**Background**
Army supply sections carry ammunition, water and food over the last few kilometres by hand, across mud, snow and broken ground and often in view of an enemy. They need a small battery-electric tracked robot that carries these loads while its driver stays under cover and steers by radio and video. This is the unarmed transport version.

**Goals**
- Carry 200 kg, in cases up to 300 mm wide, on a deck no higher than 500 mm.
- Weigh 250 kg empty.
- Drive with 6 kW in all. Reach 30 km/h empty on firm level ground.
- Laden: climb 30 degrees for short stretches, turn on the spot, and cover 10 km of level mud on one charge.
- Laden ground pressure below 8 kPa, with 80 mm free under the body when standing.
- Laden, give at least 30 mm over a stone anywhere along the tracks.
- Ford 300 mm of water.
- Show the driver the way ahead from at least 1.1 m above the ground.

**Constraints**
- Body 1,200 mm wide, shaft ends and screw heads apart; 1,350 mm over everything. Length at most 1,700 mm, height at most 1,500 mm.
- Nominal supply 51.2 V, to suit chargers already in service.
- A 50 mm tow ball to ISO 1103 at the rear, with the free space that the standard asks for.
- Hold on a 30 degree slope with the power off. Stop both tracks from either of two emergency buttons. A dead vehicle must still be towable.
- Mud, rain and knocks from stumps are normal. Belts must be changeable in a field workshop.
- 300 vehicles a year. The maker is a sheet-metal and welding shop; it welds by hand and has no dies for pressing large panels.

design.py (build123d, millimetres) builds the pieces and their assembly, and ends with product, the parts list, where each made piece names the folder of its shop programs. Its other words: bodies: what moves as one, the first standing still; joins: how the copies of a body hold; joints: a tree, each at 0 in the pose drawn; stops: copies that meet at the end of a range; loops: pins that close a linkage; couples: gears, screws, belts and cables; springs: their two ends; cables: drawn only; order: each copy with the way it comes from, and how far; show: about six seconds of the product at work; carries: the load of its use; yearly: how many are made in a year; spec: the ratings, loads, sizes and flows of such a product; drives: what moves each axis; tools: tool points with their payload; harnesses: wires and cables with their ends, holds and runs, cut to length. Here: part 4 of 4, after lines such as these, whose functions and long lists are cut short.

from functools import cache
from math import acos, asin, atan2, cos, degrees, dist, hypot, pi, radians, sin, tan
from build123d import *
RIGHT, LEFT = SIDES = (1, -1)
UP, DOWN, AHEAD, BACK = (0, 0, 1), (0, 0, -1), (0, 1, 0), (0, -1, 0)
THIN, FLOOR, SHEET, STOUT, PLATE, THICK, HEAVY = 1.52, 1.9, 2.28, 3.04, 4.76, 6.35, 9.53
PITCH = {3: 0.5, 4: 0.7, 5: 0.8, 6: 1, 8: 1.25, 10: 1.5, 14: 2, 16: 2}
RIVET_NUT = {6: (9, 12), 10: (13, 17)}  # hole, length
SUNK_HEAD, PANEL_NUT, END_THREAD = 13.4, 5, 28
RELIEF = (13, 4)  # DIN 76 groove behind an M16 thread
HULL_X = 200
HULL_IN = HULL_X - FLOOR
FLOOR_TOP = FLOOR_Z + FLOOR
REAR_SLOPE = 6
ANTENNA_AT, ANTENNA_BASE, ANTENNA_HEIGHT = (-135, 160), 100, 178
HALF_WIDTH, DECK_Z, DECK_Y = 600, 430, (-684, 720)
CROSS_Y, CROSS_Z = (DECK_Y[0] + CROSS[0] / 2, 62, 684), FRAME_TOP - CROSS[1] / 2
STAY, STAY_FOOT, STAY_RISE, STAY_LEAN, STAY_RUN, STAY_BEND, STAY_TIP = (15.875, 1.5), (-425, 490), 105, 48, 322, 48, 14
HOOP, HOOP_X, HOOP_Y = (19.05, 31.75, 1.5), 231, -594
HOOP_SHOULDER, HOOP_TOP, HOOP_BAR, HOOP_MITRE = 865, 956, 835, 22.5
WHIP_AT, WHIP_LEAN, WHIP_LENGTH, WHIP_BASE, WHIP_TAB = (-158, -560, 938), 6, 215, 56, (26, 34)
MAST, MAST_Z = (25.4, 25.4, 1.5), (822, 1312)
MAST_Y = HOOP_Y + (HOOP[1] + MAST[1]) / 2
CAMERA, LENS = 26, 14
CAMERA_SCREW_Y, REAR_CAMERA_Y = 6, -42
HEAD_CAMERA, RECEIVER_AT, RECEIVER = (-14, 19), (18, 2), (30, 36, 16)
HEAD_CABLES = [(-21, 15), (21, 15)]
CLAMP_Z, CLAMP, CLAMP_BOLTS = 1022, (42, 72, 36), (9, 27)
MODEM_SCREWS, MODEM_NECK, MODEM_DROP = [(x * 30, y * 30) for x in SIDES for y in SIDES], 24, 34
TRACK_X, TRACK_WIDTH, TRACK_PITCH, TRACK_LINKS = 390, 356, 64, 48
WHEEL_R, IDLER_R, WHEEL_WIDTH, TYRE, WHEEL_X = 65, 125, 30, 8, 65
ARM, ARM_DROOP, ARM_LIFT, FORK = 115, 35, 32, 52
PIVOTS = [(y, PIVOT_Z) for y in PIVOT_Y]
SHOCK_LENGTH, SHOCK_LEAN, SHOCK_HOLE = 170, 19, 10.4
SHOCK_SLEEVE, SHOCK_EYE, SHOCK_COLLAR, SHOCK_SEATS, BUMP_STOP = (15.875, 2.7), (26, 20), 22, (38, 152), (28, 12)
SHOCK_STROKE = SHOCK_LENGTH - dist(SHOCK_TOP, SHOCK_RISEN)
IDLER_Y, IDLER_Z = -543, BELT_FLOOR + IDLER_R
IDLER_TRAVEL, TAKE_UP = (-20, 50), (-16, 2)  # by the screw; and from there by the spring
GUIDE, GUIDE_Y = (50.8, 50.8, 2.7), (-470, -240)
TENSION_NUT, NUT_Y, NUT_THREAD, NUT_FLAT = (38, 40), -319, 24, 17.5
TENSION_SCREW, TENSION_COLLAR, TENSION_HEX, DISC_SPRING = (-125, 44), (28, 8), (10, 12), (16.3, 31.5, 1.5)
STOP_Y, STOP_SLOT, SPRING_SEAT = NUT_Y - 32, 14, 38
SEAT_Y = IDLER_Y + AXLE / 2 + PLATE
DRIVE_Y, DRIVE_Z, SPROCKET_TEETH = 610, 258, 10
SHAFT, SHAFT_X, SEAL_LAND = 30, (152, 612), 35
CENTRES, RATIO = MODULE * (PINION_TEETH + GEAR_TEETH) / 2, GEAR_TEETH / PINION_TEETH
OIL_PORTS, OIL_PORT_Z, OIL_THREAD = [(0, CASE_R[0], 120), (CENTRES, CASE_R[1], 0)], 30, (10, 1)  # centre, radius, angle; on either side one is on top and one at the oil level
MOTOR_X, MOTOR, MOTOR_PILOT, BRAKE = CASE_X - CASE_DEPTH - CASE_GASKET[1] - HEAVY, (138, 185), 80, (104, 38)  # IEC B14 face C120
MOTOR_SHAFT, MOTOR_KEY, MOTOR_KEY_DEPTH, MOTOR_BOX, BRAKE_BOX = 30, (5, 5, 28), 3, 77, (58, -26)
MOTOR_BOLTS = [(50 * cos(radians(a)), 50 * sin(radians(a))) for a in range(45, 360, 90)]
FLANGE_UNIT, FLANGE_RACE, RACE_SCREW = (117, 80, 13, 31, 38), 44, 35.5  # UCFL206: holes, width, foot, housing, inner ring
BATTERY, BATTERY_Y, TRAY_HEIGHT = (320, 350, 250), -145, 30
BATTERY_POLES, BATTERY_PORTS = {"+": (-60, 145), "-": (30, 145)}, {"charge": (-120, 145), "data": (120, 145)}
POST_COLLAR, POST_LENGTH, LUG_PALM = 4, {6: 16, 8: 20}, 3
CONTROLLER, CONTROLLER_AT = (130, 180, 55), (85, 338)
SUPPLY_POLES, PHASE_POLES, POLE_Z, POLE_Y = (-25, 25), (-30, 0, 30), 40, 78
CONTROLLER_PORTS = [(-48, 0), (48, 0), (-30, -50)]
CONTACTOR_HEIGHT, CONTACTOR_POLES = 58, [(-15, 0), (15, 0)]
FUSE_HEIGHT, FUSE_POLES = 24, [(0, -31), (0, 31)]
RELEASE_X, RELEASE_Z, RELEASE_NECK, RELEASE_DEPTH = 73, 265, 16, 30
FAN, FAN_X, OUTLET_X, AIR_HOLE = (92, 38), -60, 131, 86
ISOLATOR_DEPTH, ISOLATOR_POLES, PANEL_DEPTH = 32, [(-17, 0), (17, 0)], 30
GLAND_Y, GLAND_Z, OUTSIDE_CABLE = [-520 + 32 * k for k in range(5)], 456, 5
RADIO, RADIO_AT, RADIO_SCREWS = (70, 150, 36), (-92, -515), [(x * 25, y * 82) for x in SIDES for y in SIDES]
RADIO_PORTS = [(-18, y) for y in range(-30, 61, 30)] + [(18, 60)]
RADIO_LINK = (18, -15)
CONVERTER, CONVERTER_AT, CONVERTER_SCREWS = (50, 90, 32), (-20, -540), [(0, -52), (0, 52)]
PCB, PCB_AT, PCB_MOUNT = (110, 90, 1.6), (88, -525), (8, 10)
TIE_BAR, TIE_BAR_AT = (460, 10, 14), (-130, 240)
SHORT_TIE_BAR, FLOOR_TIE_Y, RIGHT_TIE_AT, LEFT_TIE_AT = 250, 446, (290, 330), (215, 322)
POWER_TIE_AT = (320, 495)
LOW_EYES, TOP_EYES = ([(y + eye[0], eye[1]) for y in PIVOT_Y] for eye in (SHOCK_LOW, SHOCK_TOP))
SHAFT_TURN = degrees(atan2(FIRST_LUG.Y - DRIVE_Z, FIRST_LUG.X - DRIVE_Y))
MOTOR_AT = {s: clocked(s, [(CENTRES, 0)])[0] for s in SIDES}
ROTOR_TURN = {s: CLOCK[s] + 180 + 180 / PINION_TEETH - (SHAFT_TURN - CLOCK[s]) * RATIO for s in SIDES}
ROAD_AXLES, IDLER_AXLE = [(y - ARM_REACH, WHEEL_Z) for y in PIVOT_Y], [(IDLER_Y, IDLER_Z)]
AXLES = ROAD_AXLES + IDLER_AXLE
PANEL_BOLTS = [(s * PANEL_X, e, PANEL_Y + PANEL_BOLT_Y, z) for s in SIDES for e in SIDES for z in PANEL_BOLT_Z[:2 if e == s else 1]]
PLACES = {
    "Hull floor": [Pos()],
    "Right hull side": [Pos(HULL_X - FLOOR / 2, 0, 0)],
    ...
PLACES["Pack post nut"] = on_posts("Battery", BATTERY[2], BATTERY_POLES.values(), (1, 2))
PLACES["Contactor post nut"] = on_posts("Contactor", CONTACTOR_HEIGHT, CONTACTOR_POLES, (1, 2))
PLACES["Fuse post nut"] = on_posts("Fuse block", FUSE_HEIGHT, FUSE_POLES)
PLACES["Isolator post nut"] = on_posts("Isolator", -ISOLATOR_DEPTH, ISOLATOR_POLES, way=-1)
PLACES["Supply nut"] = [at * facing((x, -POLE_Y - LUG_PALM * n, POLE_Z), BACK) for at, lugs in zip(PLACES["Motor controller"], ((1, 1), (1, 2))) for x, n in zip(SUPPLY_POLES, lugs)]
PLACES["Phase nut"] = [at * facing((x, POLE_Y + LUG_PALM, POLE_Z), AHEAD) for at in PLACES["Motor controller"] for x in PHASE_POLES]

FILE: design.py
# ---------------------------------------------------------------- the product

# Steel fasteners are zinc plated. Every machine screw without a lock nut goes in with thread locker, which also seals those that reach into a gear case or the hull.
STANDARD = {
    "CLINCH M4": ["Fan nut"],
    "CLINCH M5": ["Plinth nut"],
    "CLINCH M6": ["Spine nut", "Ledge nut", "Lug nut", "Plinth eye nut"],
    "ISO7040 M10": ["Top shock nut", "Low shock nut"],
    "ISO7040 M14": ["Flange bearing nut"],
    "ISO7040 M16": ["Tow ball nut", "Wheel nut", "Tension lock nut"],
    "ISO7040 M5": ["Head nut", "Clamp nut"],
    "ISO7040 M6": ["Stay nut", "Panel nut", "Tie nut", "Mast nut", "Spreader nut"],
    "ISO10642 M6x12": ["Slide pad screw"],
    "ISO10642 M6x20": ["Motor screw"],
    "ISO2338 5x16": ["Case dowel"],
    "ISO4017 M10x12": ["Drain plug"],
    "ISO4017 M10x20": ["Post bolt", "Beam bolt"],
    "ISO4017 M14x20": ["Pivot bolt"],
    "ISO4017 M14x35": ["Flange bearing screw"],
    "ISO4017 M6x12": ["Panel bolt"],
    "ISO4017 M6x16": ["Tie bolt"],
    "ISO4017 M8x20": ["Gear screw"],
    "ISO4017 M8x40": ["Sprocket bolt"],
    "ISO4026 M6x6": ["Hub set screw", "Race set screw"],
    "ISO4762 M3x5": ["Board screw"],
    "ISO4762 M4x12": ["Rear camera screw", "Shelf unit screw"],
    "ISO4762 M4x45": ["Fan screw"],
    "ISO4762 M4x8": ["Front camera screw", "Cover screw"],
    "ISO4762 M5x12": ["Modem screw", "Power unit screw"],
    "ISO4762 M5x40": ["Head screw"],
    "ISO4762 M5x50": ["Long head screw", "Clamp screw"],
    "ISO4762 M6x10": ["Strap screw"],
    "ISO4762 M6x16": ["Bracket screw", "Panel foot screw", "Hoop screw", "Shelf screw"],
    "ISO4762 M6x60": ["Case screw"],
    "ISO4762 M8x25": ["Carrier screw"],
    "ISO4762 M8x8": ["Slider stop screw"],
    "ISO7380 M5x10": ["Housing screw"],
    "ISO7380 M6x10": ["Lid screw"],
    "ISO7380 M6x12": ["Deck screw", "Rear lid screw"],
    "ISO7380 M6x16": ["Mudguard screw"],
    "ISO7380 M6x25": ["Stay screw"],
    "ISO7380 M6x65": ["Mast screw"],
    "NYLON M6": ["Rear lid washer"],
    "ORING 110x2": ["Motor O-ring"],
    "ORING 69.5x1.5": ["Carrier O-ring"],
    "STANDOFF M6x8": ["Rim standoff", "Rear rim standoff"],
    "STUD M6x16": ["Spreader stud"],
    "TAPPING 2.9x13": ["Cap screw"],
}
GREEN, DARK, DUST = "#46523a paint", "#4a4f48 paint", "#8f9184 paint"
S235, S355, ALLOY, SHEET_ALLOY = "mild steel S235", "structural steel S355", "aluminium 6061-T6", "aluminium 5052-H32"
MADE = {
    (S235, DARK): ["Doubler", "Step plate", "Main rim", "Rear rim", "Tow gusset", "Drain boss", "Floor rail", "Tie bar", "Short tie bar", "Battery tray", "Rear cross member",
                   "Cross member", "Deck ledge", "Pin socket", "Outrigger plug", "Guide cap", "Power tie bar", "Air hood", "Rear lid", "Hoop foot", "Hoop leg",
                   "Hoop slant", "Hoop top", "Hoop crossbar", "Hoop knee", "Hoop plate", "Panel tie", "Whip tab", "Mast"],
    (S235, DUST): ["Right top beam", "Left top beam", "Right lower beam", "Left lower beam", "Front post", "Front rail", "Toe board", "Rail foot", "Lashing loop"],
    (S235, GREEN): ["Panel stay", "Stay plug"],
    (SHEET_ALLOY, GREEN): ["Upright panel", "Panel foot"],
    (S235, "zinc steel"): ["Sprocket ring", "Mast sleeve", "Tension nut", "Spring seat"],
    (S355, "zinc steel"): ["Top shock sleeve", "Low shock sleeve", "Sprocket sleeve"],
    (S355, DARK): ["Hull floor", "Right hull side", "Left hull side", "Tow ledge", "Hoop ledge", "Strap lug", "Outrigger", "Spine", "Spine cheek", "Pivot tube", "Arm plate", "Wheel axle", "Idler guide", "Idler slider"],
    (S355, DUST): ["Rear post", "Middle post", "Deck side", "Side rail", "Side bracket"],
    ("steel C45", "zinc steel"): ["Pivot pin", "Tension screw"],
    ("aluminium 7075-T6", "#303032 aluminium"): ["Sprocket hub"],
    ("alloy steel 42CrMo4", "zinc steel"): ["Drive shaft"],
    ("case-hardening steel 16MnCr5", "steel"): ["Gear wheel", "Pinion"],
    ("spring steel", "black paint"): ["Shock spring", "Tension spring"],
    (ALLOY, "aluminium"): ["Gear case", "Motor plate", "Bearing carrier", "Heat spreader", "Radio shelf"],
    (SHEET_ALLOY, DARK): ["Main lid", "Lid flange", "Plinth", "Battery strap", "Guard strip"],
    (SHEET_ALLOY, DUST): ["Deck panel"],
    (SHEET_ALLOY, "aluminium"): ["Board cover"],
    ("FR4", "green plastic"): ["Control board"],
    ("HDPE", "black plastic"): ["Sprocket", "Slide pad"],
    ("PP", "#5b7450 plastic"): ["Mudguard"],
    ("acetal (POM)", "white plastic"): ["Inner bush", "Outer bush"],
    ("PBT-GF30", "#55524c plastic"): ["Road wheel", "Idler wheel"],  # it doesn't swell in water, so the bearings stay tight
    ("rubber NR", "black rubber"): ["Road tyre", "Idler tyre", "Bump stop"],
    ("rubber EPDM", "black rubber"): ["Battery mat"],
    ("rubber NBR", "black rubber"): ["Carrier gasket", "Case gasket"],
    ("foam", "black rubber"): ["Main gasket", "Rear gasket", "Strap pad"],  # closed-cell EPDM
    ("foam", "#3c3c3c rubber"): ["Air filter"],  # reticulated polyurethane
    ("ASA", "#8b8d90 plastic"): ["Housing", "Camera clamp"],
    ("ASA", "#2c2c2e plastic"): ["Mast head"],
    ("ASA", "#e6e6e2 plastic"): ["Mast cap"],
}
FOLDERS = {"Top shock sleeve": "shock_sleeve", "Low shock sleeve": "shock_sleeve", "Inner bush": "pivot_bush", "Outer bush": "pivot_bush", "Power tie bar": "tie_bar"}


def thread(d, z0, z1, male=False, at=(0, 0), pitch=None):
    return {"male": male, "d": d, "pitch": pitch or PITCH[d], "from": [*at, z0], "to": [*at, z1]}


def unit(name, finish, material, grams, *threads):
    return {"bought": name, "finish": finish, "material": material, "grams": grams, **({"threads": list(threads)} if threads else {})}


MOTOR_UNIT = ("brushless traction motor with buried magnets, 48 V 3 kW, 9.5 Nm to 3000 rpm, field weakened to 8000 rpm, 30 Nm peak, IP65, oil-tight face C120, hollow shaft, "
              "with Hall sensors, thermistor and spring holding brake 12 V 24 W 20 Nm with hand release")
WHEEL_BALLS = "ball bearing 6204-2RS, 20x47x14"
PACK = "LiFePO4 battery pack 51.2 V 100 Ah with 150 A BMS protection, main fuse, thermistors, fused charge port and capped terminal nuts"
DRIVER = "brushless motor controller 48 V, 80 A, 300 A peak, bridge and capacitors rated 150 V, CAN, with a protected fan output and capped terminal nuts"
CONTACTOR = "sealed contactor 200 A, coil 12 V 6 W, with precharge resistor and capped terminal nuts"
FUSE = "fuse holder with 150 A 80 V bolt-down fuse, 5 A fused tap and capped terminal nuts"
ISOLATOR = "battery isolator switch 200 A 60 V, IP67, with capped terminal nuts"
DAMPER, FLANGED, DEEP_GROOVE = f"oil damper with spring seats and eye collars, {SHOCK_LENGTH} mm between eyes", "flange bearing unit UCFL206", "ball bearing 6206-2RS, 30x62x16"
M6_RIVET_NUT = unit("flush rivet nut M6", "zinc steel", "steel", 3, thread(6, 0, -RIVET_NUT[6][1]))
EYE_BOLT = unit("eye bolt DIN 580 M6", "#3a3d38 paint", "steel", 48, thread(6, 0, -13, True))
M16_NUT = unit("panel lock nut M16x1.5", "nickel", "brass", 5, thread(16, 0, PANEL_NUT, pitch=1.5))
M22_NUT = unit("panel lock nut M22x1.5", "nickel", "brass", 10, thread(22, 0, PANEL_NUT, pitch=1.5))
VIDEO_CAMERA = unit("video camera 12 V 1 W, IP67, with potted lead", "black paint", "aluminium", 30, thread(4, 0, 7, at=(0, CAMERA_SCREW_Y)))
PIECES = {
    **{name: {"folder": FOLDERS.get(name, name.lower().replace(" ", "_")), "material": material, "finish": finish} for (material, finish), names in MADE.items() for name in names},
    **{name: {"bought": bought, **({"finish": "zinc steel"} if bought.startswith("ISO") and " M" in bought else {})} for bought, names in STANDARD.items() for name in names},
    "Floor rivet nut": M6_RIVET_NUT, "Deck rivet nut": M6_RIVET_NUT, "Guard rivet nut": M6_RIVET_NUT,
    "Post rivet nut": unit("flush rivet nut M10", "zinc steel", "steel", 8, thread(10, 0, -RIVET_NUT[10][1])),
    "Top shock bolt": unit("hexagon bolt DIN 931 M10x70, 8.8", "zinc steel", "steel", 53, thread(10, -44, -70, True)),
    "Low shock bolt": unit("hexagon bolt DIN 931 M10x75, 8.8", "zinc steel", "steel", 56, thread(10, -49, -75, True)),
    "Wheel washer": unit("small washer ISO 7092, 17 x 28 x 2.5", "zinc steel", "steel", 7),
    "Wheel bearing outer": unit(WHEEL_BALLS, "steel", "bearing steel 100Cr6", 72),
    "Wheel bearing inner": unit(WHEEL_BALLS, "steel", "bearing steel 100Cr6", 34),
    "Disc spring": unit("disc spring washer DIN 2093 B 31.5, pressed to 1.5", "zinc steel", "spring steel", 6),
    "Cross pin": unit("slotted pin ISO 8752 5x30", "zinc steel", "spring steel", 3),
    "Lid wing screw": unit("tall wing screw M6x10", "zinc steel", "steel", 20, thread(6, 0, -10, True)),
    **{f"{name} post nut": unit(bought, "black plastic", "brass", 10) for name, bought in (("Pack", PACK), ("Contactor", CONTACTOR), ("Fuse", FUSE), ("Isolator", ISOLATOR))},
    **{name: unit(DRIVER, "black plastic", "brass", 5) for name in ("Supply nut", "Phase nut")},
    "Level plug": unit("taper plug DIN 906 M10x1", "zinc steel", "steel", 4, thread(OIL_THREAD[0], 0, -8, True, pitch=OIL_THREAD[1])),
    "Filler plug": unit("breather plug with taper thread M10x1", "brass", "brass", 14, thread(OIL_THREAD[0], 0, -10, True, pitch=OIL_THREAD[1])),
    "Case washer": unit("bonded washer 6.7 x 11 x 1, with rubber lip", "zinc steel", "steel", 0.4),
    "Carrier washer": unit("bonded washer 8.7 x 14 x 1, with rubber lip", "zinc steel", "steel", 0.6),
    "Drain washer": unit("bonded washer 10.7 x 16 x 1.5, with rubber lip", "zinc steel", "steel", 1),
    "Lid grommet": unit("rubber grommet, 23 mm bore, for a 32 mm hole", "black rubber", "rubber EPDM", 4),
    "Plinth eye": EYE_BOLT, "Rear lid eye": EYE_BOLT,
    "Isolator nut": M22_NUT, "Charge socket nut": M22_NUT, "Stop button nut": M22_NUT, "Front camera": VIDEO_CAMERA, "Rear camera": VIDEO_CAMERA,
    "Gland": {"bought": "GLAND M16"},
    "Gland nut": M16_NUT, "Release nut": M16_NUT,
    "Brake release": unit("turn-to-lock pull knob with Bowden cable, sealed, M16x1.5", "black paint", "stainless steel 304", 90, thread(16, 0, -10, True, pitch=1.5)),
    "Fan": unit("fan 48 V 12 W, 92 x 92 x 38, IP68", "black plastic", "PBT-GF30", 210),
    "Button guard": unit("guard collar for a 22 mm stop button", "#e0b010 plastic", "PA6", 20),
    "Rail plug": unit("ribbed plug for 19 mm tube", "#8f9184 plastic", "LDPE", 2),
    "Whip nut": unit("panel lock nut M10x1", "nickel", "brass", 4, thread(10, 0, PANEL_NUT, pitch=1)),
    "Tow ball": unit("tow ball 50 mm, ISO 1103, with threaded shank", DARK, "steel", 750, thread(16, 0, -30, True)),
    "Shaft seal": unit("double-lip shaft seal DIN 3760 AS 35x52x7", "black rubber", "rubber NBR", 14),
    "Shaft bearing outer": unit(DEEP_GROOVE, "steel", "bearing steel 100Cr6", 130),
    "Shaft bearing inner": unit(DEEP_GROOVE, "steel", "bearing steel 100Cr6", 70),
    "Shaft circlip": {**unit("circlip DIN 472, 62 x 2", "blackened steel", "spring steel", 11), "flexible": True},
    "Wheel circlip": {**unit("circlip DIN 472, 47 x 1.75", "zinc steel", "spring steel", 6), "flexible": True},
    "Gear key": unit("parallel key DIN 6885 B 8x7x32", "steel", "steel C45", 14),
    "Hub key": unit("parallel key DIN 6885 A 8x7x40", "steel", "steel C45", 17),
    "Pinion key": unit("parallel key DIN 6885 A 5x5x28", "steel", "steel C45", 5),
    "Gear washer": unit("shaft end washer 8.4 x 40 x 3", "zinc steel", "steel", 28),
    "Motor stator": unit(MOTOR_UNIT, "aluminium", "aluminium", 6900, *[thread(6, 0, -14, at=at) for at in MOTOR_BOLTS]),
    "Motor rotor": unit(MOTOR_UNIT, "steel", "steel", 3200),
    "Brake magnet": unit(MOTOR_UNIT, "black paint", "steel", 1600),
    "Brake disc": unit(MOTOR_UNIT, "steel", "aluminium", 150),
    "Flange bearing housing": unit(FLANGED, DARK, "cast iron", 680),
    "Flange bearing inner": unit(FLANGED, "steel", "bearing steel 100Cr6", 220, {**thread(6, 0, 0), "from": [SHAFT / 2, 0, RACE_SCREW], "to": [FLANGE_RACE / 2, 0, RACE_SCREW]}),
    "Track": unit("snowmobile track belt 14 x 121 inch, pitch 2.52 inch", "#35322f rubber", "rubber NR", 13000),
    "Damper rod": unit(DAMPER, "chrome", "steel", 90),
    "Damper body": unit(DAMPER, "black paint", "aluminium", 130),
    "Battery": unit(PACK, "#27405e paint", "aluminium", 38000),
    "Motor controller": unit(DRIVER, "aluminium", "aluminium", 1400),
    "Contactor": unit(CONTACTOR, "black plastic", "PA6", 430),
    "Fuse block": unit(FUSE, "black plastic", "PA6", 160),
    "Isolator": unit(ISOLATOR, "#b02a20 plastic", "PA6", 220, thread(22, 0, 10, True, pitch=1.5)),
    "Charge socket": unit("charge socket 60 V 30 A, IP67, with cap", "black plastic", "PA6", 45, thread(22, 0, -14, True, pitch=1.5)),
    "Stop button": unit("latching emergency stop switch, 10 A, IP67, with Deutsch socket", "#c0281e plastic", "PA6", 50, thread(22, 0, -14, True, pitch=1.5)),
    "Radio": unit("remote-control and video radio 12 V 10 W, with video encoder and a powered Ethernet port", "#30343a paint", "aluminium", 380),
    "Converter": unit("isolated DC-DC converter 48 V to 12 V, 120 W, potted", "aluminium", "aluminium", 280),
    "Modem": unit("data modem with flat aerial, 12 V 8 W, Ethernet with passive PoE", "white plastic", "ASA", 900),
    "Navigation receiver": unit("GNSS receiver with tilt sensor, 5 V 0.3 W, IP67, with potted lead", "black plastic", "ABS", 20),
    "Short antenna": unit("magnet-mount antenna, 150 N hold, with SMA socket", "#232428 plastic", "ABS", 420),
    "Whip antenna": unit("bulkhead whip antenna with coax lead", "#232428 plastic", "stainless steel 304", 60, thread(10, 0, 12, True, pitch=1)),
    "Board mount": unit("rubber buffer mount 8 x 10, M3 stud and socket", "black rubber", "steel", 2, thread(3, 0, -4.5, True), thread(3, PCB_MOUNT[1], PCB_MOUNT[1] - 4.5)),
    "Cargo case": {**unit("supply case", "#4f7a5c plastic", "HDPE", 500), "prop": True},
}
PIECES["Tension screw"]["threads"] = [thread(16, TENSION_SCREW[0], -TENSION_COLLAR[1] - RELIEF[1], True), thread(16, TENSION_SCREW[1] - TENSION_HEX[1] - 1.5, 5, True)]
PIECES["Tension nut"]["threads"] = [thread(16, 0, NUT_THREAD)]


def every(*names):
    return [f"{name}-{k + 1}" for name in names for k in range(len(PLACES[name]))]


def share(k, parts, *names):
    """The k-th of so many equal shares of each piece's copies."""
    return [copy for name in names for copy in every(name)[k * len(PLACES[name]) // parts:(k + 1) * len(PLACES[name]) // parts]]


def join(kind, firsts, seconds):
    """Joins each of the firsts to its share of the seconds."""
    JOINS.extend([firsts[k * len(firsts) // len(seconds)], copy, kind] for k, copy in enumerate(seconds))


def put(what, way=UP, travel=40):
    return {"put": what, "from": list(way), "travel": travel}


def lead(what, *moves):
    return {"put": what, "path": [list(move) for move in moves]}


def group(name, first, *steps):
    return {"group": name, "steps": [{"put": first}, *steps]}


def hinge(name, on, at, **more):
    JOINTS.append({"name": name, "type": "hinge", "on": on, "moves": name, "at": list(at), "axis": [-1, 0, 0], **more})


BODIES, JOINS, JOINTS, COUPLES, LOOPS, STOPS, SPRINGS, DRIVES = {"hull": every("Hull floor")}, [], [], [], [], [], [], []
WELDING, GEARBOXES, MOTORS, RUNNING_GEAR, DECKS, UPPERWORKS = [], [], [], [], [], []
EAST, WEST, KEYWARD = (1, 0, 0), (-1, 0, 0), (0, cos(radians(SHAFT_TURN)), sin(radians(SHAFT_TURN)))
REAR_UP, SHOCK_UP = (0, -sin(radians(REAR_SLOPE)), cos(radians(REAR_SLOPE))), (0, -sin(radians(SHOCK_LEAN)), cos(radians(SHOCK_LEAN)))
REAR_DOWN, SHOCK_DOWN = ([-v for v in way] for way in (REAR_UP, SHOCK_UP))


def add_wheels(n, k, carrier):
    """The two wheels of axle k on side n, and the steps that fit them."""
    side, kind, steps = SIDES[n], "Road" if k < len(ROAD_AXLES) else "Idler", []
    for m, e in enumerate(SIDES):
        name, out = f"{carrier} {('outer', 'inner')[m]} wheel", (side * e, 0, 0)
        number = 2 * (n * len(ROAD_AXLES) + k if kind == "Road" else n) + m + 1
        disc, band = f"{kind} wheel-{number}", f"{kind} tyre-{number}"
        outer, inner, clip, washer, nut = share(2 * (n * len(AXLES) + k) + m, 4 * len(AXLES), "Wheel bearing outer", "Wheel bearing inner", "Wheel circlip", "Wheel washer", "Wheel nut")
        BODIES[name] = [disc, band, outer, clip]
        BODIES[carrier] += [inner, washer, nut]
        JOINS.extend([[band, disc, "overmould"], [outer, disc, "press"]])
        hinge(name, carrier, (side * (TRACK_X + e * WHEEL_X), *AXLES[k]))
        COUPLES.append({"follows": name, "drive": f"{carrier.split()[0]} drive", "between": [band, f"Sprocket-{2 * n + 2 - m}"], "belt": f"Track-{n + 1}"})
        steps += [group(name, [disc], put([band], out), put([outer, inner], out), put([clip], out)),
                  put(["@" + name], out, 60), put([washer], out, 30), put([nut], out, 30)]
    return steps


def add_arm(n, k, word):
    """A trailing arm with its wheels. Its spring unit stands between the arm's plates, both bolts in double shear."""
    side, name = SIDES[n], f"{word} arm {k + 1}"
    out, back_in, x = (side, 0, 0), (-side, 0, 0), side * TRACK_X
    own = lambda *names: share(n * len(PIVOTS) + k, 2 * len(PIVOTS), *names)
    axle = share(n * len(AXLES) + k, 2 * len(AXLES), "Wheel axle")
    BODIES[name] = own("Pivot tube", "Inner bush", "Outer bush", "Arm plate", "Low shock sleeve", "Low shock bolt", "Low shock nut") + axle
    BODIES[name + " damper"], BODIES[name + " rod"] = own("Damper body"), own("Damper rod", "Bump stop")
    join("weld", own("Pivot tube"), own("Arm plate"))
    join("weld", axle, own("Arm plate"))
    join("press", own("Pivot tube"), own("Inner bush", "Outer bush"))
    join("press", own("Damper rod"), own("Bump stop"))
    hinge(name, "hull", (x, *PIVOTS[k]), range=[0, ARM_LIFT], holds_by="load")  # the ground lifts it against its spring; its stop at 0 is inside the damper
    hinge(name + " rod", "hull", (x, *TOP_EYES[k]))
    JOINTS.append({"name": name + " damper", "type": "slide", "on": name + " rod", "moves": name + " damper", "at": [x, *LOW_EYES[k]], "axis": list(SHOCK_UP), "range": [0, SHOCK_STROKE]})
    LOOPS.append({"between": [name + " damper", name], "at": [x, *LOW_EYES[k]], "axis": [1, 0, 0]})
    STOPS.append({"joint": name, "at": ARM_LIFT, "between": own("Bump stop", "Damper body")})
    seats = [list(Vector(x, *LOW_EYES[k]) + Vector(SHOCK_UP) * z) for z in SHOCK_SEATS]
    SPRINGS.append({"copy": own("Shock spring")[0], "from": [name + " damper", seats[0]], "to": [name + " rod", seats[1]]})
    return [group(name + " shock", own("Damper rod"), put(own("Bump stop"), SHOCK_DOWN, 130), put(own("Shock spring"), SHOCK_DOWN, 130), put(own("Damper body"), SHOCK_DOWN, 130),
                  put(own("Top shock sleeve", "Low shock sleeve"), out, 60)),
            group(name, own("Pivot tube"), put(own("Arm plate"), out, 260), put(axle, out, 180), put(own("Inner bush"), back_in), put(own("Outer bush"), out),
                  put([f"@{name} shock"], SHOCK_UP, 60), put(own("Low shock bolt"), out, 80), put(own("Low shock nut"), back_in), *add_wheels(n, k, name)),
            lead(["@" + name], (0, 8, -10), (0, 0, -260)), put(own("Pivot pin"), out, 420), put(own("Top shock bolt"), out, 80), put(own("Top shock nut"), back_in)]


def add_tensioner(n, word):
    """The screw drives the nut, and the nut pushes the idler's slider through a spring, which takes up the belt that rising wheels set free.

    It is set on the empty vehicle, 2 mm short of the stop that takes a hard pull on the belt. The lock nut is set once, and turns with the screw.
    """
    side, name, nut, screw = SIDES[n], f"{word} idler", f"{word} tension nut", f"{word} tensioner"
    own, out, at = lambda *names: share(n, 2, *names), (side, 0, 0), lambda y: [side * TRACK_X, y, IDLER_Z]
    axle = own("Wheel axle")[-1:]
    BODIES[name], BODIES[nut], BODIES[screw] = own("Idler slider", "Spring seat") + axle, own("Tension nut", "Slider stop screw"), own("Tension screw", "Disc spring", "Tension lock nut")
    join("weld", own("Idler slider"), axle)
    JOINTS.append({"name": nut, "type": "slide", "on": "hull", "moves": nut, "at": at(STOP_Y), "axis": list(AHEAD), "range": list(IDLER_TRAVEL)})
    JOINTS.append({"name": name, "type": "slide", "on": nut, "moves": name, "at": at(STOP_Y), "axis": list(AHEAD), "range": list(TAKE_UP), "holds_by": "load"})  # the belt holds it against its spring
    hinge(screw, "hull", at(GUIDE_Y[1]), axis=list(BACK), range=[360 * v / PITCH[16] for v in IDLER_TRAVEL], holds_by=own("Disc spring", "Guide cap"))
    COUPLES.append({"follows": nut, "drive": screw, "ratio": PITCH[16] / 360, "between": own("Tension nut", "Tension screw")})
    STOPS.extend({"joint": screw, "at": 360 * v / PITCH[16], "between": own("Slider stop screw", "Idler guide")} for v in IDLER_TRAVEL)
    STOPS.extend({"joint": name, "at": v, "between": own("Slider stop screw", "Idler slider")} for v in TAKE_UP)
    SPRINGS.append({"copy": own("Tension spring")[0], "from": [name, at(SEAT_Y)], "to": [nut, at(NUT_Y - TENSION_NUT[1])]})
    return [group(name, own("Idler slider"), put(axle, out, 140), put(own("Spring seat"), AHEAD, 240), put(own("Tension spring"), AHEAD, 240), put(own("Tension nut"), AHEAD, 70),
                  put(own("Tension screw"), AHEAD, 80), *add_wheels(n, len(ROAD_AXLES), name)),
            put(["@" + name], BACK, 620), put(own("Disc spring"), AHEAD), put(own("Tension lock nut"), AHEAD), put(own("Slider stop screw"), out, 20)]


def add_drive(n, word):
    """Motor, spur stage in its oil bath, shaft and sprockets; keys carry the torque."""
    side, name, rotor = SIDES[n], f"{word} drive", f"{word} rotor"
    own, out, back_in = lambda *names: share(n, 2, *names), (side, 0, 0), (-side, 0, 0)
    from_above = lambda what, x: lead(what, (-side * x, 0, 0), (0, -48, 48), (0, 0, 400))
    BODIES[name] = own("Drive shaft", "Shaft bearing inner", "Flange bearing inner", "Gear key", "Hub key", "Gear wheel", "Gear washer", "Gear screw", "Sprocket hub", "Sprocket",
                       "Sprocket sleeve", "Sprocket ring", "Sprocket bolt", "Hub set screw", "Race set screw")
    BODIES[rotor] = own("Motor rotor", "Brake disc", "Pinion", "Pinion key")
    join("press", own("Gear case"), own("Case dowel"))
    join("press", own("Bearing carrier"), own("Shaft seal"))
    join("press", own("Drive shaft"), own("Shaft bearing inner", "Gear wheel"))
    join("press", own("Motor rotor"), own("Pinion"))
    join("press", own("Sprocket"), own("Sprocket sleeve"))
    hinge(name, "hull", (side * TRACK_X, DRIVE_Y, DRIVE_Z))
    hinge(rotor, "hull", (side * MOTOR_X, *MOTOR_AT[side]))
    COUPLES.append({"follows": rotor, "drive": name, "ratio": -RATIO, "between": own("Pinion", "Gear wheel")})
    # 9.5 Nm rated, and 21 Nm at the controller's set phase limit of 155 A, through 107:12 at 97%.
    # Peak torque holds to 4.5 km/h, rated torque to 13 km/h, and 3 kW from there to 8000 rpm and 34.5 km/h.
    # Laden, a sprocket needs 46 Nm in level mud, 63 up 10 degrees, about 100 for the seconds of a turn in place and 136 up 30 degrees; a brake holds 178.
    DRIVES.append({"joint": name, "by": own("Motor stator", "Motor rotor"), "rated": 82, "peak": 180, "speed": 5380, "brake": True})
    GEARBOXES.extend([
        group(word + " case", own("Gear case"), put(own("Case dowel"), back_in), *[put(own(plug), Plane(PLACES[plug][n]).z_dir, 15) for plug in ("Filler plug", "Level plug")]),
        from_above([f"@{word} case"], 30),
        group(word + " carrier", own("Bearing carrier"), put(own("Shaft seal"), back_in), put(own("Shaft bearing outer", "Shaft bearing inner"), back_in), put(own("Shaft circlip", "Carrier O-ring"), back_in)),
        put(own("Carrier gasket"), out, 430), put([f"@{word} carrier"], out, 430), put(own("Carrier washer"), out, 430), put(own("Carrier screw"), out, 430), put(own("Drive shaft"), out, 460),
        from_above(own("Gear key"), 55), from_above(own("Gear wheel"), 55), put(own("Gear washer"), back_in), put(own("Gear screw"), back_in), from_above(own("Case gasket"), 20)])
    MOTORS.extend([
        group(word + " motor", own("Motor stator", "Motor rotor", "Brake magnet", "Brake disc"), put(own("Motor O-ring"), out), put(own("Motor plate"), out), put(own("Motor screw"), out),
              group(word + " pinion", own("Pinion"), put(own("Pinion key"), (0, cos(radians(ROTOR_TURN[side])), sin(radians(ROTOR_TURN[side]))), 10)), put([f"@{word} pinion"], out)),
        from_above([f"@{word} motor"], 39)])
    for fitting in (own("Case washer"), own("Case screw")):
        MOTORS.extend([put(fitting[:4], out, 430), lead(fitting[4:], (side * 90, 0, 0), (0, 300, -60))] if side == LEFT else [put(fitting, out, 430)])
    steps = []
    for m, place in enumerate(("inner", "outer")):
        part = lambda *names: share(2 * n + m, 4, *names)
        steps += [group(f"{word} {place} sprocket", part("Sprocket hub"), put(part("Sprocket"), out), put(part("Sprocket sleeve"), out), put(part("Sprocket ring"), out), put(part("Sprocket bolt"), out, 50)),
                  put(part("Hub key"), KEYWARD, 10), put([f"@{word} {place} sprocket"], out, 380), put(part("Hub set screw"), KEYWARD, 10)]
    return steps

def add_side(n):
    """All that the vehicle has once on each side."""
    side, word = SIDES[n], ("right", "left")[n]
    own, out, back_in = lambda *names: share(n, 2, *names), (side, 0, 0), (-side, 0, 0)
    wall, top_beam, lower_beam = (every(f"{word.title()} {name}") for name in ("hull side", "top beam", "lower beam"))

    # MIG welds: the tub's seams and the joints of tubes and sockets run all round; long laps are stitched
    join("weld", wall, every("Hull floor", "Step plate", "Main rim", "Rear rim", "Rear cross member", "Cross member") + own("Doubler", "Tie bar", "Strap lug", "Deck ledge", "Hoop ledge", "Pin socket", "Outrigger"))
    ties = [f"Short tie bar-{n + 1}"] + every("Power tie bar") * (side == LEFT)
    join("weld", wall, ties)
    join("weld", top_beam, every("Rear cross member", "Cross member"))
    join("weld", own("Outrigger"), own("Outrigger plug"))
    join("weld", own("Idler guide"), own("Outrigger")[:2] + own("Guide cap"))
    join("weld", own("Spine"), own("Outrigger", "Spine cheek"))
    join("weld", own("Spine cheek"), own("Outrigger"))
    join("press", own("Pin socket"), own("Cross pin"))
    join("weld", lower_beam, own("Rear post", "Middle post", "Front post"))
    join("weld", own("Deck side"), own("Side rail", "Side bracket", "Front rail", "Toe board", "Panel stay", "Lashing loop"))
    join("weld", own("Front rail"), own("Rail foot", "Toe board"))
    join("weld", own("Panel stay"), own("Stay plug"))
    join("press", own("Side rail"), own("Rail plug"))
    nuts = own("Deck rivet nut")
    join("crimp", every("Cross member"), nuts[:4])
    join("crimp", top_beam, nuts[4:8] + own("Post rivet nut"))
    join("crimp", every("Rear cross member"), nuts[8:] + own("Guard rivet nut"))
    WALLS.extend([group(word + " wall", wall, put(own("Doubler", "Tie bar", "Strap lug") + ties, back_in), put(own("Pin socket", "Deck ledge", "Hoop ledge"), out),
                        put(own("Ledge nut", "Lug nut"), DOWN, 10), put(own("Cross pin"), DOWN)), put([f"@{word} wall"], out, 80)])
    WELDING.extend([put(top_beam, out), group(word + " spine", own("Spine"), put(own("Spine nut"), DOWN, 110), put(own("Spine cheek"), WEST), put(own("Outrigger"), DOWN, 60),
                                              put(own("Outrigger plug"), out), put(own("Idler guide"), DOWN), put(own("Guide cap"), AHEAD)), put([f"@{word} spine"], out, 420)])
    INSERTS.extend([put(own("Post rivet nut"), out)])

    RUNNING_GEAR.extend([*add_drive(n, word), put(own("Slide pad")), put(own("Slide pad screw"))])
    for k in range(len(PIVOTS)):
        RUNNING_GEAR.extend(add_arm(n, k, word))
    RUNNING_GEAR.extend([
        *add_tensioner(n, word),
        {"put": own("Track"), "in_place": "wound"},  # the belt is endless: with the idler drawn in, it is flexed on from the side
        group(word + " frame", lower_beam, put(own("Rear post", "Middle post", "Front post"), out), put(own("Flange bearing housing", "Flange bearing inner"), back_in),
              put(own("Flange bearing screw"), out), put(own("Flange bearing nut"), back_in)),
        put([f"@{word} frame"], out, 80), put(own("Post bolt", "Beam bolt", "Pivot bolt"), out), put(own("Race set screw"), KEYWARD, 12)])
    DECKS.extend([lead(own("Deck panel"), (0, 0, 2), (side * 400, 0, 0))])
    UPPERWORKS.extend([
        group(word + " deck side", own("Deck side"), put(own("Side rail")), put(own("Side bracket", "Lashing loop"), out), put(own("Front rail", "Panel stay"), back_in), put(own("Rail foot"), DOWN), put(own("Toe board"), AHEAD),
              put(own("Stay plug"), (0, -sin(radians(STAY_LEAN)), cos(radians(STAY_LEAN)))), lead(own("Rail plug")[:1], (0, -11.5, 0), (side * 80, 0, 0)), put(own("Rail plug")[1:], AHEAD, 130)),
        lead([f"@{word} deck side"], (0, 0, 8), (0, 60, 0), (0, 0, 500)), lead(own("Bracket screw"), (0, 0, 64), (side * 30, 30, 0), (0, 0, 500)), put(own("Stay screw"), out), put(own("Stay nut"), back_in)])


WALLS, INSERTS = [], []
add_side(0)
add_side(1)
join("weld", every("Hull floor"), every("Tow ledge", "Tow gusset", "Drain boss", "Floor rail", "Air hood", "Main rim", "Rear rim") + ["Short tie bar-3"])
join("weld", every("Tow ledge"), every("Tow gusset"))
join("weld", every("Main lid"), every("Lid flange"))
join("weld", every("Step plate"), every("Main rim", "Rear rim"))
join("weld", every("Battery tray"), every("Floor rail"))
join("weld", every("Hoop crossbar"), every("Hoop leg", "Hoop knee", "Hoop plate"))
join("weld", every("Hoop top"), every("Hoop slant"))
for member in ("Hoop foot", "Hoop slant", "Hoop knee", "Panel tie"):
    join("weld", every("Hoop leg"), every(member))
join("weld", ["Hoop leg-2", "Hoop slant-2", "Main lid-1"], every("Hoop plate", "Whip tab", "Plinth"))
for sheet, clinched in (("Main rim", "Rim standoff"), ("Rear rim", "Rear rim standoff"), ("Spine", "Spine nut"), ("Deck ledge", "Ledge nut"), ("Strap lug", "Lug nut"),
                        ("Plinth", "Plinth nut"), ("Plinth", "Plinth eye nut"), ("Hull floor", "Spreader stud"), ("Hull floor", "Fan nut")):
    join("press", every(sheet), every(clinched))
join("glue", every("Battery strap", "Mast head"), every("Strap pad", "Navigation receiver"))
join("glue", every("Battery tray"), every("Battery mat"))
join("crimp", every("Floor rail"), every("Floor rivet nut"))
join("snap", every("Air hood"), every("Air filter"))
join("snap", every("Main lid"), every("Lid grommet"))
join("magnet", every("Rear lid"), every("Short antenna"))
JOINS.extend([case, "Deck panel-1", "rests"] for case in every("Cargo case"))

PANEL_SIDES = [(way, [k + 1 for k, bolt in enumerate(PANEL_BOLTS) if bolt[1] == way[0]]) for way in (EAST, WEST)]
ORDER = [
    {"put": every("Hull floor")}, put(every("Drain boss", "Spreader stud"), DOWN), put(every("Fan nut"), AHEAD), put(every("Air hood"), AHEAD),
    put(every("Floor rail") + ["Short tie bar-3"], UP, 400), put(every("Battery tray"), UP, 400), put(every("Tow ledge"), BACK),
    put(every("Tow gusset"), BACK), *WALLS, put(every("Rear cross member", "Cross member"), EAST, 800), put(every("Step plate"), UP, 60),
    group("rear rim", every("Rear rim"), put(every("Rear rim standoff"), REAR_DOWN)), put(["@rear rim"], REAR_UP, 60),
    group("main rim", every("Main rim"), put(every("Rim standoff"), DOWN)), put(["@main rim"]), *WELDING,
    put(every("Floor rivet nut", "Deck rivet nut")), put(every("Guard rivet nut"), BACK), *INSERTS,
    put(every("Drain washer"), DOWN), put(every("Drain plug"), DOWN), put(every("Tow ball")), put(every("Tow ball nut"), DOWN),
    put(every("Brake release"), AHEAD), lead(every("Release nut"), (0, -40, 0), (0, -20, 40), (0, 0, 300)),
    *GEARBOXES, *MOTORS, *RUNNING_GEAR, *DECKS, put(every("Deck screw")),

    group("power plate", every("Heat spreader"), put(every("Motor controller", "Contactor", "Fuse block")), put(every("Power unit screw"))), put(["@power plate"], UP, 400), put(every("Spreader nut")),
    put(every("Phase nut"), AHEAD, 15),
    group("shelf", every("Radio shelf"), put(every("Radio", "Converter", "Board mount")), put(every("Shelf unit screw", "Control board")), put(every("Board screw"))),
    put(["@shelf"], UP, 400), put(every("Shelf screw")),
    put(every("Gland"), WEST), put(every("Gland nut"), EAST), put(every("Charge socket"), AHEAD), lead(every("Charge socket nut", "Isolator", "Fan"), (0, -60, 0), (20, 0, 140)),
    put(every("Isolator nut"), AHEAD), lead(every("Fan screw"), (0, -50, 0), (0, 0, 140)), put(every("Air filter"), DOWN),
    put(every("Battery mat"), UP, 400), put(every("Battery"), UP, 400), put(every("Strap pad"), UP, 150), put(every("Battery strap"), UP, 150), put(every("Strap screw")),
    put(every("Pack post nut", "Contactor post nut", "Fuse post nut"), UP, 20), put(every("Isolator post nut", "Supply nut"), BACK, 20),

    put(every("Mudguard"), BACK, 100), put(every("Guard strip"), BACK), put(every("Mudguard screw"), BACK),
    put(every("Panel foot"), UP, 200), put(every("Panel foot screw")), put(every("Upright panel"), BACK, 100),
    *[put([f"Panel bolt-{k}" for k in numbers], way, 15) for way, numbers in PANEL_SIDES],
    *[put([f"Panel nut-{k}" for k in numbers], (-way[0], 0, 0), 15) for way, numbers in PANEL_SIDES], *UPPERWORKS,
    group("hoop", every("Hoop crossbar"), put(every("Hoop leg"), BACK), put(every("Hoop slant", "Hoop knee", "Hoop foot", "Panel tie"), BACK, 80), put(every("Hoop top")), put(every("Hoop plate"), BACK),
          put(every("Whip tab", "Mast sleeve"), AHEAD), put(every("Mast"), AHEAD), put(every("Mast screw"), BACK, 70), put(every("Mast nut"), AHEAD),
          put(every("Whip antenna"), (sin(radians(WHIP_LEAN)), 0, -cos(radians(WHIP_LEAN))), 230), put(every("Whip nut"), (-sin(radians(WHIP_LEAN)), 0, cos(radians(WHIP_LEAN))), 230),
          put(every("Camera clamp"), UP, 300), put(every("Clamp screw"), WEST, 60), put(every("Clamp nut"), EAST), put(every("Rear camera"), BACK), put(every("Rear camera screw")),
          put(every("Mast head"), UP, 90), put(every("Head screw", "Long head screw"), WEST, 60), put(every("Head nut"), EAST), lead(every("Front camera"), (0, -8, 0), (0, 0, 50)),
          put(every("Front camera screw"), DOWN, 10), put(every("Navigation receiver"))),
    put(["@hoop"], UP, 500), put(every("Hoop screw")),
    *[put([f"Tie {name}-{n + 1}"], (way * side, 0, 0), 20) for n, side in enumerate(SIDES) for name, way in (("bolt", -1), ("nut", 1))],
    put(every("Mast cap")), put(every("Cap screw")), put(every("Board cover"), UP, 400), put(every("Cover screw"), UP, 400),

    put(every("Rear gasket"), REAR_UP, 100), put(every("Rear lid"), REAR_UP, 100), put(every("Rear lid washer"), REAR_UP, 20), put(every("Rear lid screw", "Rear lid eye"), REAR_UP, 20),
    lead(every("Short antenna"), (0, 0, 20), (0, 100, 20), (0, 0, 900)),
    group("plinth", every("Plinth"), put(every("Plinth nut", "Plinth eye nut"), DOWN)),
    group("lid", every("Main lid"), put(every("Lid flange"), DOWN), put(["@plinth"]), put(every("Lid grommet"), DOWN), put(every("Modem", "Plinth eye", "Button guard")),
          put(every("Stop button")), put(every("Stop button nut"), DOWN),
          put(every("Modem screw")), put(every("Housing"), UP, 200), put(every("Housing screw"))),
    put(every("Main gasket"), UP, 100), put(["@lid"], UP, 100), put(every("Lid screw", "Lid wing screw")), put(every("Cargo case"), UP, 200),
]

# Supply rails:
#   51.2 V, 133 A: battery > isolator > 150 A fuse > contactor > both motor controllers. The charge socket goes to the pack's own fused port.
#     Each controller is set to draw 65 A at most, so that the pack's protection never trips under load.
#     Their bridges and capacitors bear the motors' back-EMF when the contactor opens at top speed.
#   51.2 V, 2.5 A: the fuse block's 5 A tap > converter.
#   51.2 V, 0.3 A: the left controller's protected output > fan, switched by the motors' and the pack's temperature.
#   12 V, 7 A: converter > control board J1; from there to the radio (J3), which feeds both cameras and the modem.
#   STOP, 12 V, 4.7 A: J2 > both stop buttons in series > J2; it feeds the contactor's coil, both brakes and, through a 0.5 A fuse, the controllers' enable inputs,
#     so that either button cuts drive power and lets the brakes close.
#   5 V and 3.3 V: regulators on the board, for its logic and the navigation receiver (J4).
# Each motor has three phase leads and a Hall and thermistor cable to its controller. The board switches the coil (Q1) and the brakes (Q2, Q3)
# on their low side; pull-downs hold all three off unless its firmware drives them. Controllers and battery talk CAN in the control harness.
# The radio encodes both cameras, and passes video and commands over its own aerials, or by Ethernet through the modem.
# Cooling: the fan blows about 60 m3/h back over the pack, and the air returns past controllers and motors to the second hood. With the hull's skin that sheds 34 W/K:
# the air inside is 10 K warmer in ordinary laden work, and 26 K at the full 6 kW.
LENGTHS = {  # free length of each run
    "Main power": [200, 205, 165, 125, 114, 165, 175, 305, 170, 145, 93, 150, 195], "Fuse to contactor": [106], "Right drive plus": [225], "Left drive plus": [245], "Right drive minus": [440],
    "Left drive minus": [440], "Right motor U": [220], "Right motor V": [220], "Right motor W": [220], "Right Hall": [265], "Left motor U": [205],
    "Left motor V": [205], "Left motor W": [205], "Left Hall": [280], "Converter supply": [255, 140, 140, 140, 120, 390], "Board supply": [155], "Radio": [290],
    "Control": [175, 140, 140, 140, 70, 135, 190, 420, 570, 405, 475, 345, 180, 420, 140, 255, 245, 105, 105, 250],
    "Mast": [145, 145, 290, 150, 160, 215, 210, 85, 200, 245, 265, 290, 275, 260, 260, 510], "Short antenna": [600, 285],
}


def end(copy, by, at, out, **more):
    """A harness's end, from a place and a way on that piece."""
    name, number = copy.rsplit("-", 1)
    place = PLACES[name][int(number) - 1]
    way = lambda v: list((place * Pos(v)).position - place.position)
    return {"on": copy, "by": by, "at": list((place * Pos(at)).position), "out": way(out), **{key: way(v) if key == "row" else v for key, v in more.items()}}


def socket(ref):
    return {"board": "Control board-1", "ref": ref}


def tie(copy, at, along):
    return {"tie": copy, "at": list(at), "along": list(along)}


def gland(k):
    return {"by": f"Gland-{k}", "at": [-HULL_X - 9, GLAND_Y[k - 1], GLAND_Z], "along": list(EAST)}


def harness(name, after, ends, runs, **more):
    """Each run is its start, the points that it is led through, its end, and its cover if it has one."""
    laid = []
    for k, run in enumerate(runs):
        run = run if isinstance(run, dict) else {"via": run}
        start, *points, finish = run["via"]
        laid.append({**run, "via": [start, LENGTHS[name][k], *map(list, points), finish]})
    HARNESSES.append({"name": name, "after": after, "ends": ends, "runs": laid, **more})


def power_lead(name, net, size, amps, a, b, *points):
    harness(name, "Strap screw-1", {"a": a, "b": b}, [["a", *points, "b"]], wires=[[net, "a.1", "b.1", size + " silicone", amps]])


def cable(a, b, cores, kind="4x0.25 screened cable"):
    colours = ("brown", "blue", "white", "green", "yellow", "grey")
    return {"kind": kind, "d": OUTSIDE_CABLE, "from": a, "to": b, "cores": [[net, str(p), str(q), colour, amps] for (net, p, q, amps), colour in zip(cores, colours)]}


def can_cable(to, supply, pin, amps):
    """CiA 303 pin order at the M12 plug."""
    return cable("board", to, [(supply, pin, 2, amps), ("GND", pin + 12, 3, amps), ("CANH", pin + 1, 4, 0.05), ("CANL", pin + 13, 5, 0.05)])


def braided(*via):
    return {"via": via, "cover": "braid"}


def dressed(*via):
    return {"via": via, "dressed": True}


def battery_pole(pole, out, stacked=0):
    return end("Battery-1", "ring M8", (*BATTERY_POLES[pole], BATTERY[2] + POST_COLLAR + stacked), out, row=UP)


def contactor_pole(k, out, stacked=0):
    return end("Contactor-1", "ring M8", (*CONTACTOR_POLES[k], CONTACTOR_HEIGHT + POST_COLLAR + stacked), out, row=UP)


def isolator_pole(k, out):
    return end("Isolator-1", "ring M8", (*ISOLATOR_POLES[k], -ISOLATOR_DEPTH - POST_COLLAR), out, row=DOWN)


def fuse_pole(k, out):
    return end("Fuse block-1", "ring M8", (*FUSE_POLES[k], FUSE_HEIGHT + POST_COLLAR), out, row=UP)


def supply_pole(n, k, out=UP, stacked=0):
    return end(f"Motor controller-{n}", "ring M6", (SUPPLY_POLES[k], -POLE_Y - stacked, POLE_Z), out, row=BACK)


def controller_port(n, k, by):
    return end(f"Motor controller-{n}", by, (*CONTROLLER_PORTS[k], CONTROLLER[2] + 6), UP, keyed="by the length of its branch")


def radio_port(k, by):
    return end("Radio-1", by, (*RADIO_PORTS[k], RADIO[2] + 6), UP, fitted_in_place=True, keyed="by a coloured ring")


def brake_lead(n):
    return end(f"Brake magnet-{n}", "lead", (BRAKE_BOX[0], 0, BRAKE_BOX[1]), EAST)


HARNESSES = []
DRIVE_AMPS = 65
PACK_AMPS = 2 * DRIVE_AMPS + 3
TIE_X, TIE_Y, TIE_Z = HULL_IN - TIE_BAR[1] - THIN, [TIE_BAR_AT[0] + 135 * (k - 1.5) for k in range(4)], TIE_BAR_AT[1]
FLOOR_TIE_Z = FLOOR_TOP + TIE_BAR[1] + THIN
harness("Main power", "Strap screw-1",
        {"pack": battery_pole("+", (-0.5, 0.87, 0)), "in": isolator_pole(0, BACK), "out": isolator_pole(1, BACK), "fuse": fuse_pole(1, (-0.94, 0.34, 0)),
         "socket": end("Charge socket-1", "lead", (0, 0, -PANEL_DEPTH), DOWN), "port": end("Battery-1", "XT90", (*BATTERY_PORTS["charge"], BATTERY[2] + 6), UP, row=EAST),
         "fan": end("Fan-1", "lead", (-FAN[0] / 2 + 1, 0, FAN[1]), UP), "driver": controller_port(2, 2, "Deutsch 2")},
        [["pack", "p1"], ["port", (-135, 45, 520), "p1"], ["p1", "p2"], ["p2", "p3"], ["p3", "p4"], ["p4", (-174, 630, 525), "in"], ["p4", (-146, 630, 525), "out"],
         ["p4", (-90, 590, 470), (10, 620, 475), "socket"], ["p4", "fan"], ["p2", "t1"], ["t1", "t2"], ["t2", "fuse"], ["t1", (-140, 260, 320), "driver"]],
        holds={**{f"p{k}": tie("Power tie bar-1", (9 - TIE_X, y, POWER_TIE_AT[1]), AHEAD) for k, y in enumerate((140, 300, 420, 530), 1)},
               **{f"t{k}": tie("Short tie bar-2", (6 - TIE_X, LEFT_TIE_AT[0], z), DOWN) for k, z in enumerate((400, 310), 1)}},
        wires=[["BAT+", "pack.1", "in.1", "35 mm2 red silicone", PACK_AMPS], ["SWITCHED", "out.1", "fuse.1", "35 mm2 red silicone", PACK_AMPS],
               ["CHARGE+", "socket.1", "port.1", "6 mm2 red silicone", 25], ["CHARGE-", "socket.2", "port.2", "6 mm2 black silicone", 25],
               ["FAN+", "driver.1", "fan.1", "AWG22 red", 0.3], ["FAN-", "driver.2", "fan.2", "AWG22 black", 0.3]])
power_lead("Fuse to contactor", "FUSED", "35 mm2 red", 2 * DRIVE_AMPS, fuse_pole(0, EAST), contactor_pole(0, WEST))
power_lead("Right drive plus", "DRIVE+", "25 mm2 red", DRIVE_AMPS, contactor_pole(1, (0.8, 0.6, 0)), supply_pole(1, 0), (85, 185, 260), (70, 230, 290))
power_lead("Left drive plus", "DRIVE+", "25 mm2 red", DRIVE_AMPS, contactor_pole(1, (-0.5, 0.87, 0), LUG_PALM), supply_pole(2, 0), (-70, 235, 280))
power_lead("Right drive minus", "BAT-", "25 mm2 black", DRIVE_AMPS, battery_pole("-", (0.6, 0.8, 0)), supply_pole(1, 1), (90, 110, 445), (110, 240, 360))
power_lead("Left drive minus", "BAT-", "25 mm2 black", PACK_AMPS - DRIVE_AMPS, battery_pole("-", (-0.5, 0.87, 0), LUG_PALM), supply_pole(2, 1), (-25, 110, 448), (-60, 240, 360))
for n, word in enumerate(("Right", "Left"), 1):
    motor, controller = f"Motor stator-{n}", f"Motor controller-{n}"
    for phase, x, colour in zip("UVW", PHASE_POLES, ("yellow", "green", "blue")):
        harness(f"{word} motor {phase}", "Spreader nut-1",
                {"a": end(motor, "lead", (MOTOR_BOX, 0, -54 + 0.7 * SIDES[n - 1] * x), EAST), "b": end(controller, "ring M6", (x, POLE_Y, POLE_Z), UP, row=AHEAD)},
                [["a", "b"]], wires=[[phase, "a.1", "b.1", f"16 mm2 {colour} silicone", 70]])
    harness(f"{word} Hall", "Spreader nut-1", {"a": end(motor, "lead", (MOTOR_BOX, 0, -112), EAST), "b": controller_port(n, n - 1, "M12 8")}, [["a", (SIDES[n - 1] * 30, 410, 375), "b"]],
            cables=[cable("a", "b", [(net, k, k, 0.02) for k, net in enumerate(("HALL5V", "HALL0V", "HALL_A", "HALL_B", "HALL_C", "NTC"), 1)], "6x0.14 screened cable")])

harness("Converter supply", "Shelf screw-1",
        {"in": end("Converter-1", "lead", (-10, CONVERTER[1] / 2, 16), AHEAD), "tap": end("Fuse block-1", "spade 4.8", (-20, -20, 15), WEST), "minus": supply_pole(2, 1, EAST, LUG_PALM)},
        [["in", "t1"], ["t1", "t2"], ["t2", "t3"], ["t3", "t4"], ["t4", "tap"], ["t4", (-176, 160, 185), (-150, 232, 172), (-30, 228, 176), "minus"]],
        holds={f"t{k}": tie("Tie bar-2", (3 - TIE_X, y, TIE_Z), AHEAD) for k, y in enumerate(TIE_Y, 1)},
        wires=[["AUX48", "in.1", "tap.1", "AWG18 red", 2.5], ["BAT-", "in.2", "minus.1", "AWG18 black", 2.5]])
harness("Board supply", "Shelf screw-1", {"out": end("Converter-1", "lead", (10, CONVERTER[1] / 2, 16), AHEAD), "board": socket("J1")}, [["out", (20, -440, 200), "board"]],
        wires=[[net, f"out.{k}", f"board.{k}", "AWG18 " + colour, 3.5] for net, colour, pins in (("VIN", "red", (1, 2)), ("GND", "black", (3, 4))) for k in pins])
harness("Radio", "Shelf screw-1", {"board": socket("J3"), "radio": radio_port(4, "M8 4")}, [["board", (45, -415, 225), (-40, -420, 310), "radio"]],
        cables=[cable("board", "radio", [("AUX12V", 1, 1, 1.7), ("GND", 4, 3, 1.7), ("RADIO_TX", 2, 2, 0.01), ("RADIO_RX", 5, 4, 0.01)])])
harness("Control", "Fan screw-1",
        {"board": socket("J2"), "coil": end("Contactor-1", "lead", (28, 0, 20), EAST), "link": end("Radio-1", "M12 8", (*RADIO_LINK, RADIO[2] + 6), UP),
         **{f"stop {k}": end(f"Stop button-{k}", "Deutsch 2", (0, 0, -PANEL_DEPTH), DOWN, row=EAST) for k in (1, 2)},
         "right": controller_port(1, 1, "M12 5"), "left": controller_port(2, 0, "M12 5"), "right brake": brake_lead(1), "left brake": brake_lead(2),
         "pack": end("Battery-1", "M12 5", (*BATTERY_PORTS["data"], BATTERY[2] + 6), UP, after="Battery-1", keyed="by the length of its branch"),
         "modem": end("Modem-1", "M12 8", (0, 0, -MODEM_DROP), DOWN, keyed="by the length of its branch")},
        [braided("board", "t1"), braided("t1", "t2"), braided("t2", "t3"), braided("t3", "t4"), braided("t4", "fork"), braided("fork", "w1"),
         ["t4", (140, 125, 215), "coil"], ["t2", (178, -160, 330), (175, -175, 470), "stop 1"], ["w2", (150, 450, 440), (-40, 570, 450), "stop 2"],
         ["link", (-20, -470, 330), (140, -400, 260), "t1"], ["fork", (145, 190, 320), (100, 130, 490), (115, 45, 530), "pack"],
         ["w1", (130, 300, 385), (30, 275, 430), "modem"], ["w1", (160, 305, 345), "right"], ["w1", (120, 295, 345), (-70, 310, 350), "left"],
         ["w1", "w2"], ["w2", (130, 470, 390), "left brake"], ["w2", (172, 425, 280), (160, 438, 195), "f1"], ["f1", "f2"], ["f2", "f3"], ["f3", (-135, 455, 200), (-120, 490, 305), "right brake"]],
        holds={**{f"t{k}": tie("Tie bar-1", (TIE_X - 8, y, TIE_Z), AHEAD) for k, y in enumerate(TIE_Y, 1)}, "fork": {"at": [TIE_X - 10, 135, TIE_Z + 20], "along": [0, 0.8, 0.6]},
               "w1": tie("Short tie bar-1", (TIE_X - 6.5, 240, RIGHT_TIE_AT[1]), AHEAD), "w2": tie("Short tie bar-1", (TIE_X - 3, 375, RIGHT_TIE_AT[1]), AHEAD),
               **{f"f{k}": tie("Short tie bar-3", (x, FLOOR_TIE_Y, FLOOR_TIE_Z + 2.5), WEST) for k, x in enumerate((100, 0, -100), 1)}},
        wires=[["+12V", "board.1", "stop 1.1", "AWG18 red", 4.7], ["STOP_LINK", "stop 1.2", "stop 2.1", "AWG18 yellow", 4.7], ["STOP", "board.13", "stop 2.2", "AWG18 orange", 4.7],
               *[wire for pin, load, net, amps in ((2, "coil", "COIL", 0.5), (3, "right brake", "BRAKE_R", 2), (4, "left brake", "BRAKE_L", 2))
                 for wire in (["STOP", f"board.{pin}", load + ".1", "AWG20 orange", amps], [net, f"board.{pin + 12}", load + ".2", "AWG20 grey", amps])]],
        cables=[can_cable("right", "ENABLE", 5, 0.1), can_cable("left", "ENABLE", 7, 0.1), can_cable("pack", "AUX12V", 11, 0.05),
                {"kind": "Cat6 screened patch cable", "d": 5.5, "from": "link", "to": "modem", "amps": 0.7}])

HOOP_FRONT, MAST_FRONT = HOOP_Y + HOOP[1] / 2, MAST_Y + MAST[1] / 2
FINE = "4x0.14 screened cable"
VIDEO = [("CAMERA12V", 1, 1, 0.1), ("CAMERA0V", 2, 3, 0.1), ("VIDEO+", 3, 2, 0.01), ("VIDEO-", 4, 4, 0.01)]
harness("Mast", "Hoop screw-1",
        {"front": end("Front camera-1", "lead", (HEAD_CABLES[0][0] - HEAD_CAMERA[0], HEAD_CABLES[0][1] - HEAD_CAMERA[1], 0), DOWN),
         "receiver": end("Navigation receiver-1", "lead", (HEAD_CABLES[1][0] - RECEIVER_AT[0], HEAD_CABLES[1][1] - RECEIVER_AT[1], 0), DOWN),
         "rear": end("Rear camera-1", "lead", (-CAMERA / 2, -6, CAMERA / 2), WEST), "whip": end("Whip antenna-1", "lead", (0, 0, -WHIP_BASE), DOWN),
         "aerial": radio_port(0, "SMA"), "video 2": radio_port(1, "M8 4"), "video 1": radio_port(2, "M8 4"), "board": {**socket("J4"), "fitted_in_place": True}},
        [["front", "m1"], ["receiver", "m1"], ["m1", (0, MAST_FRONT + 15, CLAMP_Z), (0, MAST_FRONT + 16, HOOP_TOP), "m2"], ["m2", (-20, MAST_FRONT + 9, 850), "bar"], ["rear", (-38, -580, 1000), (-22, -550, 965), "m2"],
         ["bar", "l1"], ["whip", "l1"], ["l1", "l2"], *[["l2", (-268, y - 8, GLAND_Z + 35), f"g{k}"] for k, y in enumerate(GLAND_Y[:4], 1)],
         ["g1", "aerial"], ["g2", "video 2"], ["g3", "video 1"], ["g4", (20, -385, 370), (66, -395, 235), "board"]],
        holds={"m1": tie("Mast-1", (0, MAST_FRONT + 5, 1180), DOWN), "m2": tie("Mast-1", (0, MAST_FRONT + 7, 895), DOWN), "bar": tie("Hoop crossbar-1", (-95, HOOP_FRONT + 8, HOOP_BAR), WEST),
               "l1": tie("Hoop leg-2", (-HOOP_X, HOOP_FRONT + 6.5, 705), DOWN), "l2": tie("Hoop leg-2", (-HOOP_X, HOOP_FRONT + 6.5, 620), DOWN), **{f"g{k}": gland(k) for k in range(1, 5)}},
        cables=[cable("front", "video 1", VIDEO, FINE), cable("rear", "video 2", VIDEO, FINE), {"kind": "coax", "d": OUTSIDE_CABLE, "from": "whip", "to": "aerial"},
                cable("board", "receiver", [("+5V", 1, 1, 0.06), ("GND", 5, 2, 0.06), ("GNSS_TX", 2, 3, 0.01), ("GNSS_RX", 6, 4, 0.01)], FINE)])
harness("Short antenna", "Hoop screw-1", {"base": end("Short antenna-1", "SMA", (-ANTENNA_BASE / 2, 0, 9), WEST, after="Short antenna-1"), "aerial": radio_port(3, "SMA")},
        [dressed("base", (-245, -520, 540), (-258, -520, 680), (-295, -515, 715), (-330, -505, 675), (-300, -450, 550), (-285, -400, 470), "g"), ["g", "aerial"]], holds={"g": gland(5)},
        cables=[{"kind": "coax", "d": OUTSIDE_CABLE, "from": "base", "to": "aerial"}])


def release_cable(n):
    """The Bowden cable from a brake's hand release to its knob."""
    brake, knob = end(f"Brake magnet-{n}", "lead", (0, -BRAKE_BOX[0], BRAKE_BOX[1]), BACK), end(f"Brake release-{n}", "lead", (0, 0, -RELEASE_DEPTH), UP)
    return {"d": 5, "finish": "black plastic", "through": [["hull", at["at"], at["out"]] for at in (brake, knob)]}


SWING = lambda lift, *arms: {f"{word} arm {k}": lift for word in ("right", "left") for k in arms}
product = {
    "name": "Tracked carrier robot",
    "yearly": 300,
    "pieces": PIECES,
    "bodies": BODIES,
    "joins": JOINS,
    "joints": JOINTS,
    "couples": COUPLES,
    "loops": LOOPS,
    "stops": STOPS,
    "springs": SPRINGS,
    "drives": DRIVES,
    "tools": [{"on": copy, "at": [s * TRACK_X, CROSS_Y[1], DECK_Z], "payload_kg": 100} for s, copy in zip(SIDES, every("Deck panel"))],
    "carries": [{"on": every("Deck panel"), "newtons": 1960}],
    "harnesses": HARNESSES,
    "cables": [release_cable(1), release_cable(2)],
    "order": ORDER,
    "show": [
        {"move": {"right drive": 540, "left drive": 540}, "seconds": 1.5, "steady": True},
        {"move": {"right drive": 720, "left drive": 720, **SWING(26, 1, 2)}, "seconds": 0.7, "steady": True},
        {"move": {"right drive": 900, "left drive": 900, **SWING(0, 1, 2), **SWING(26, 3, 4)}, "seconds": 0.7, "steady": True},
        {"move": {"right drive": 1080, "left drive": 1080, **SWING(0, 3, 4)}, "seconds": 0.7, "steady": True},
        {"move": {"right drive": 1620, "left drive": 540}, "seconds": 2.4},
    ],
    "spec": {"size": [1200, None, None], "grams": 250000, "volts": 51.2, "watts": 6000},  # 1200 is over the side frames, without shaft ends and bolt heads
}
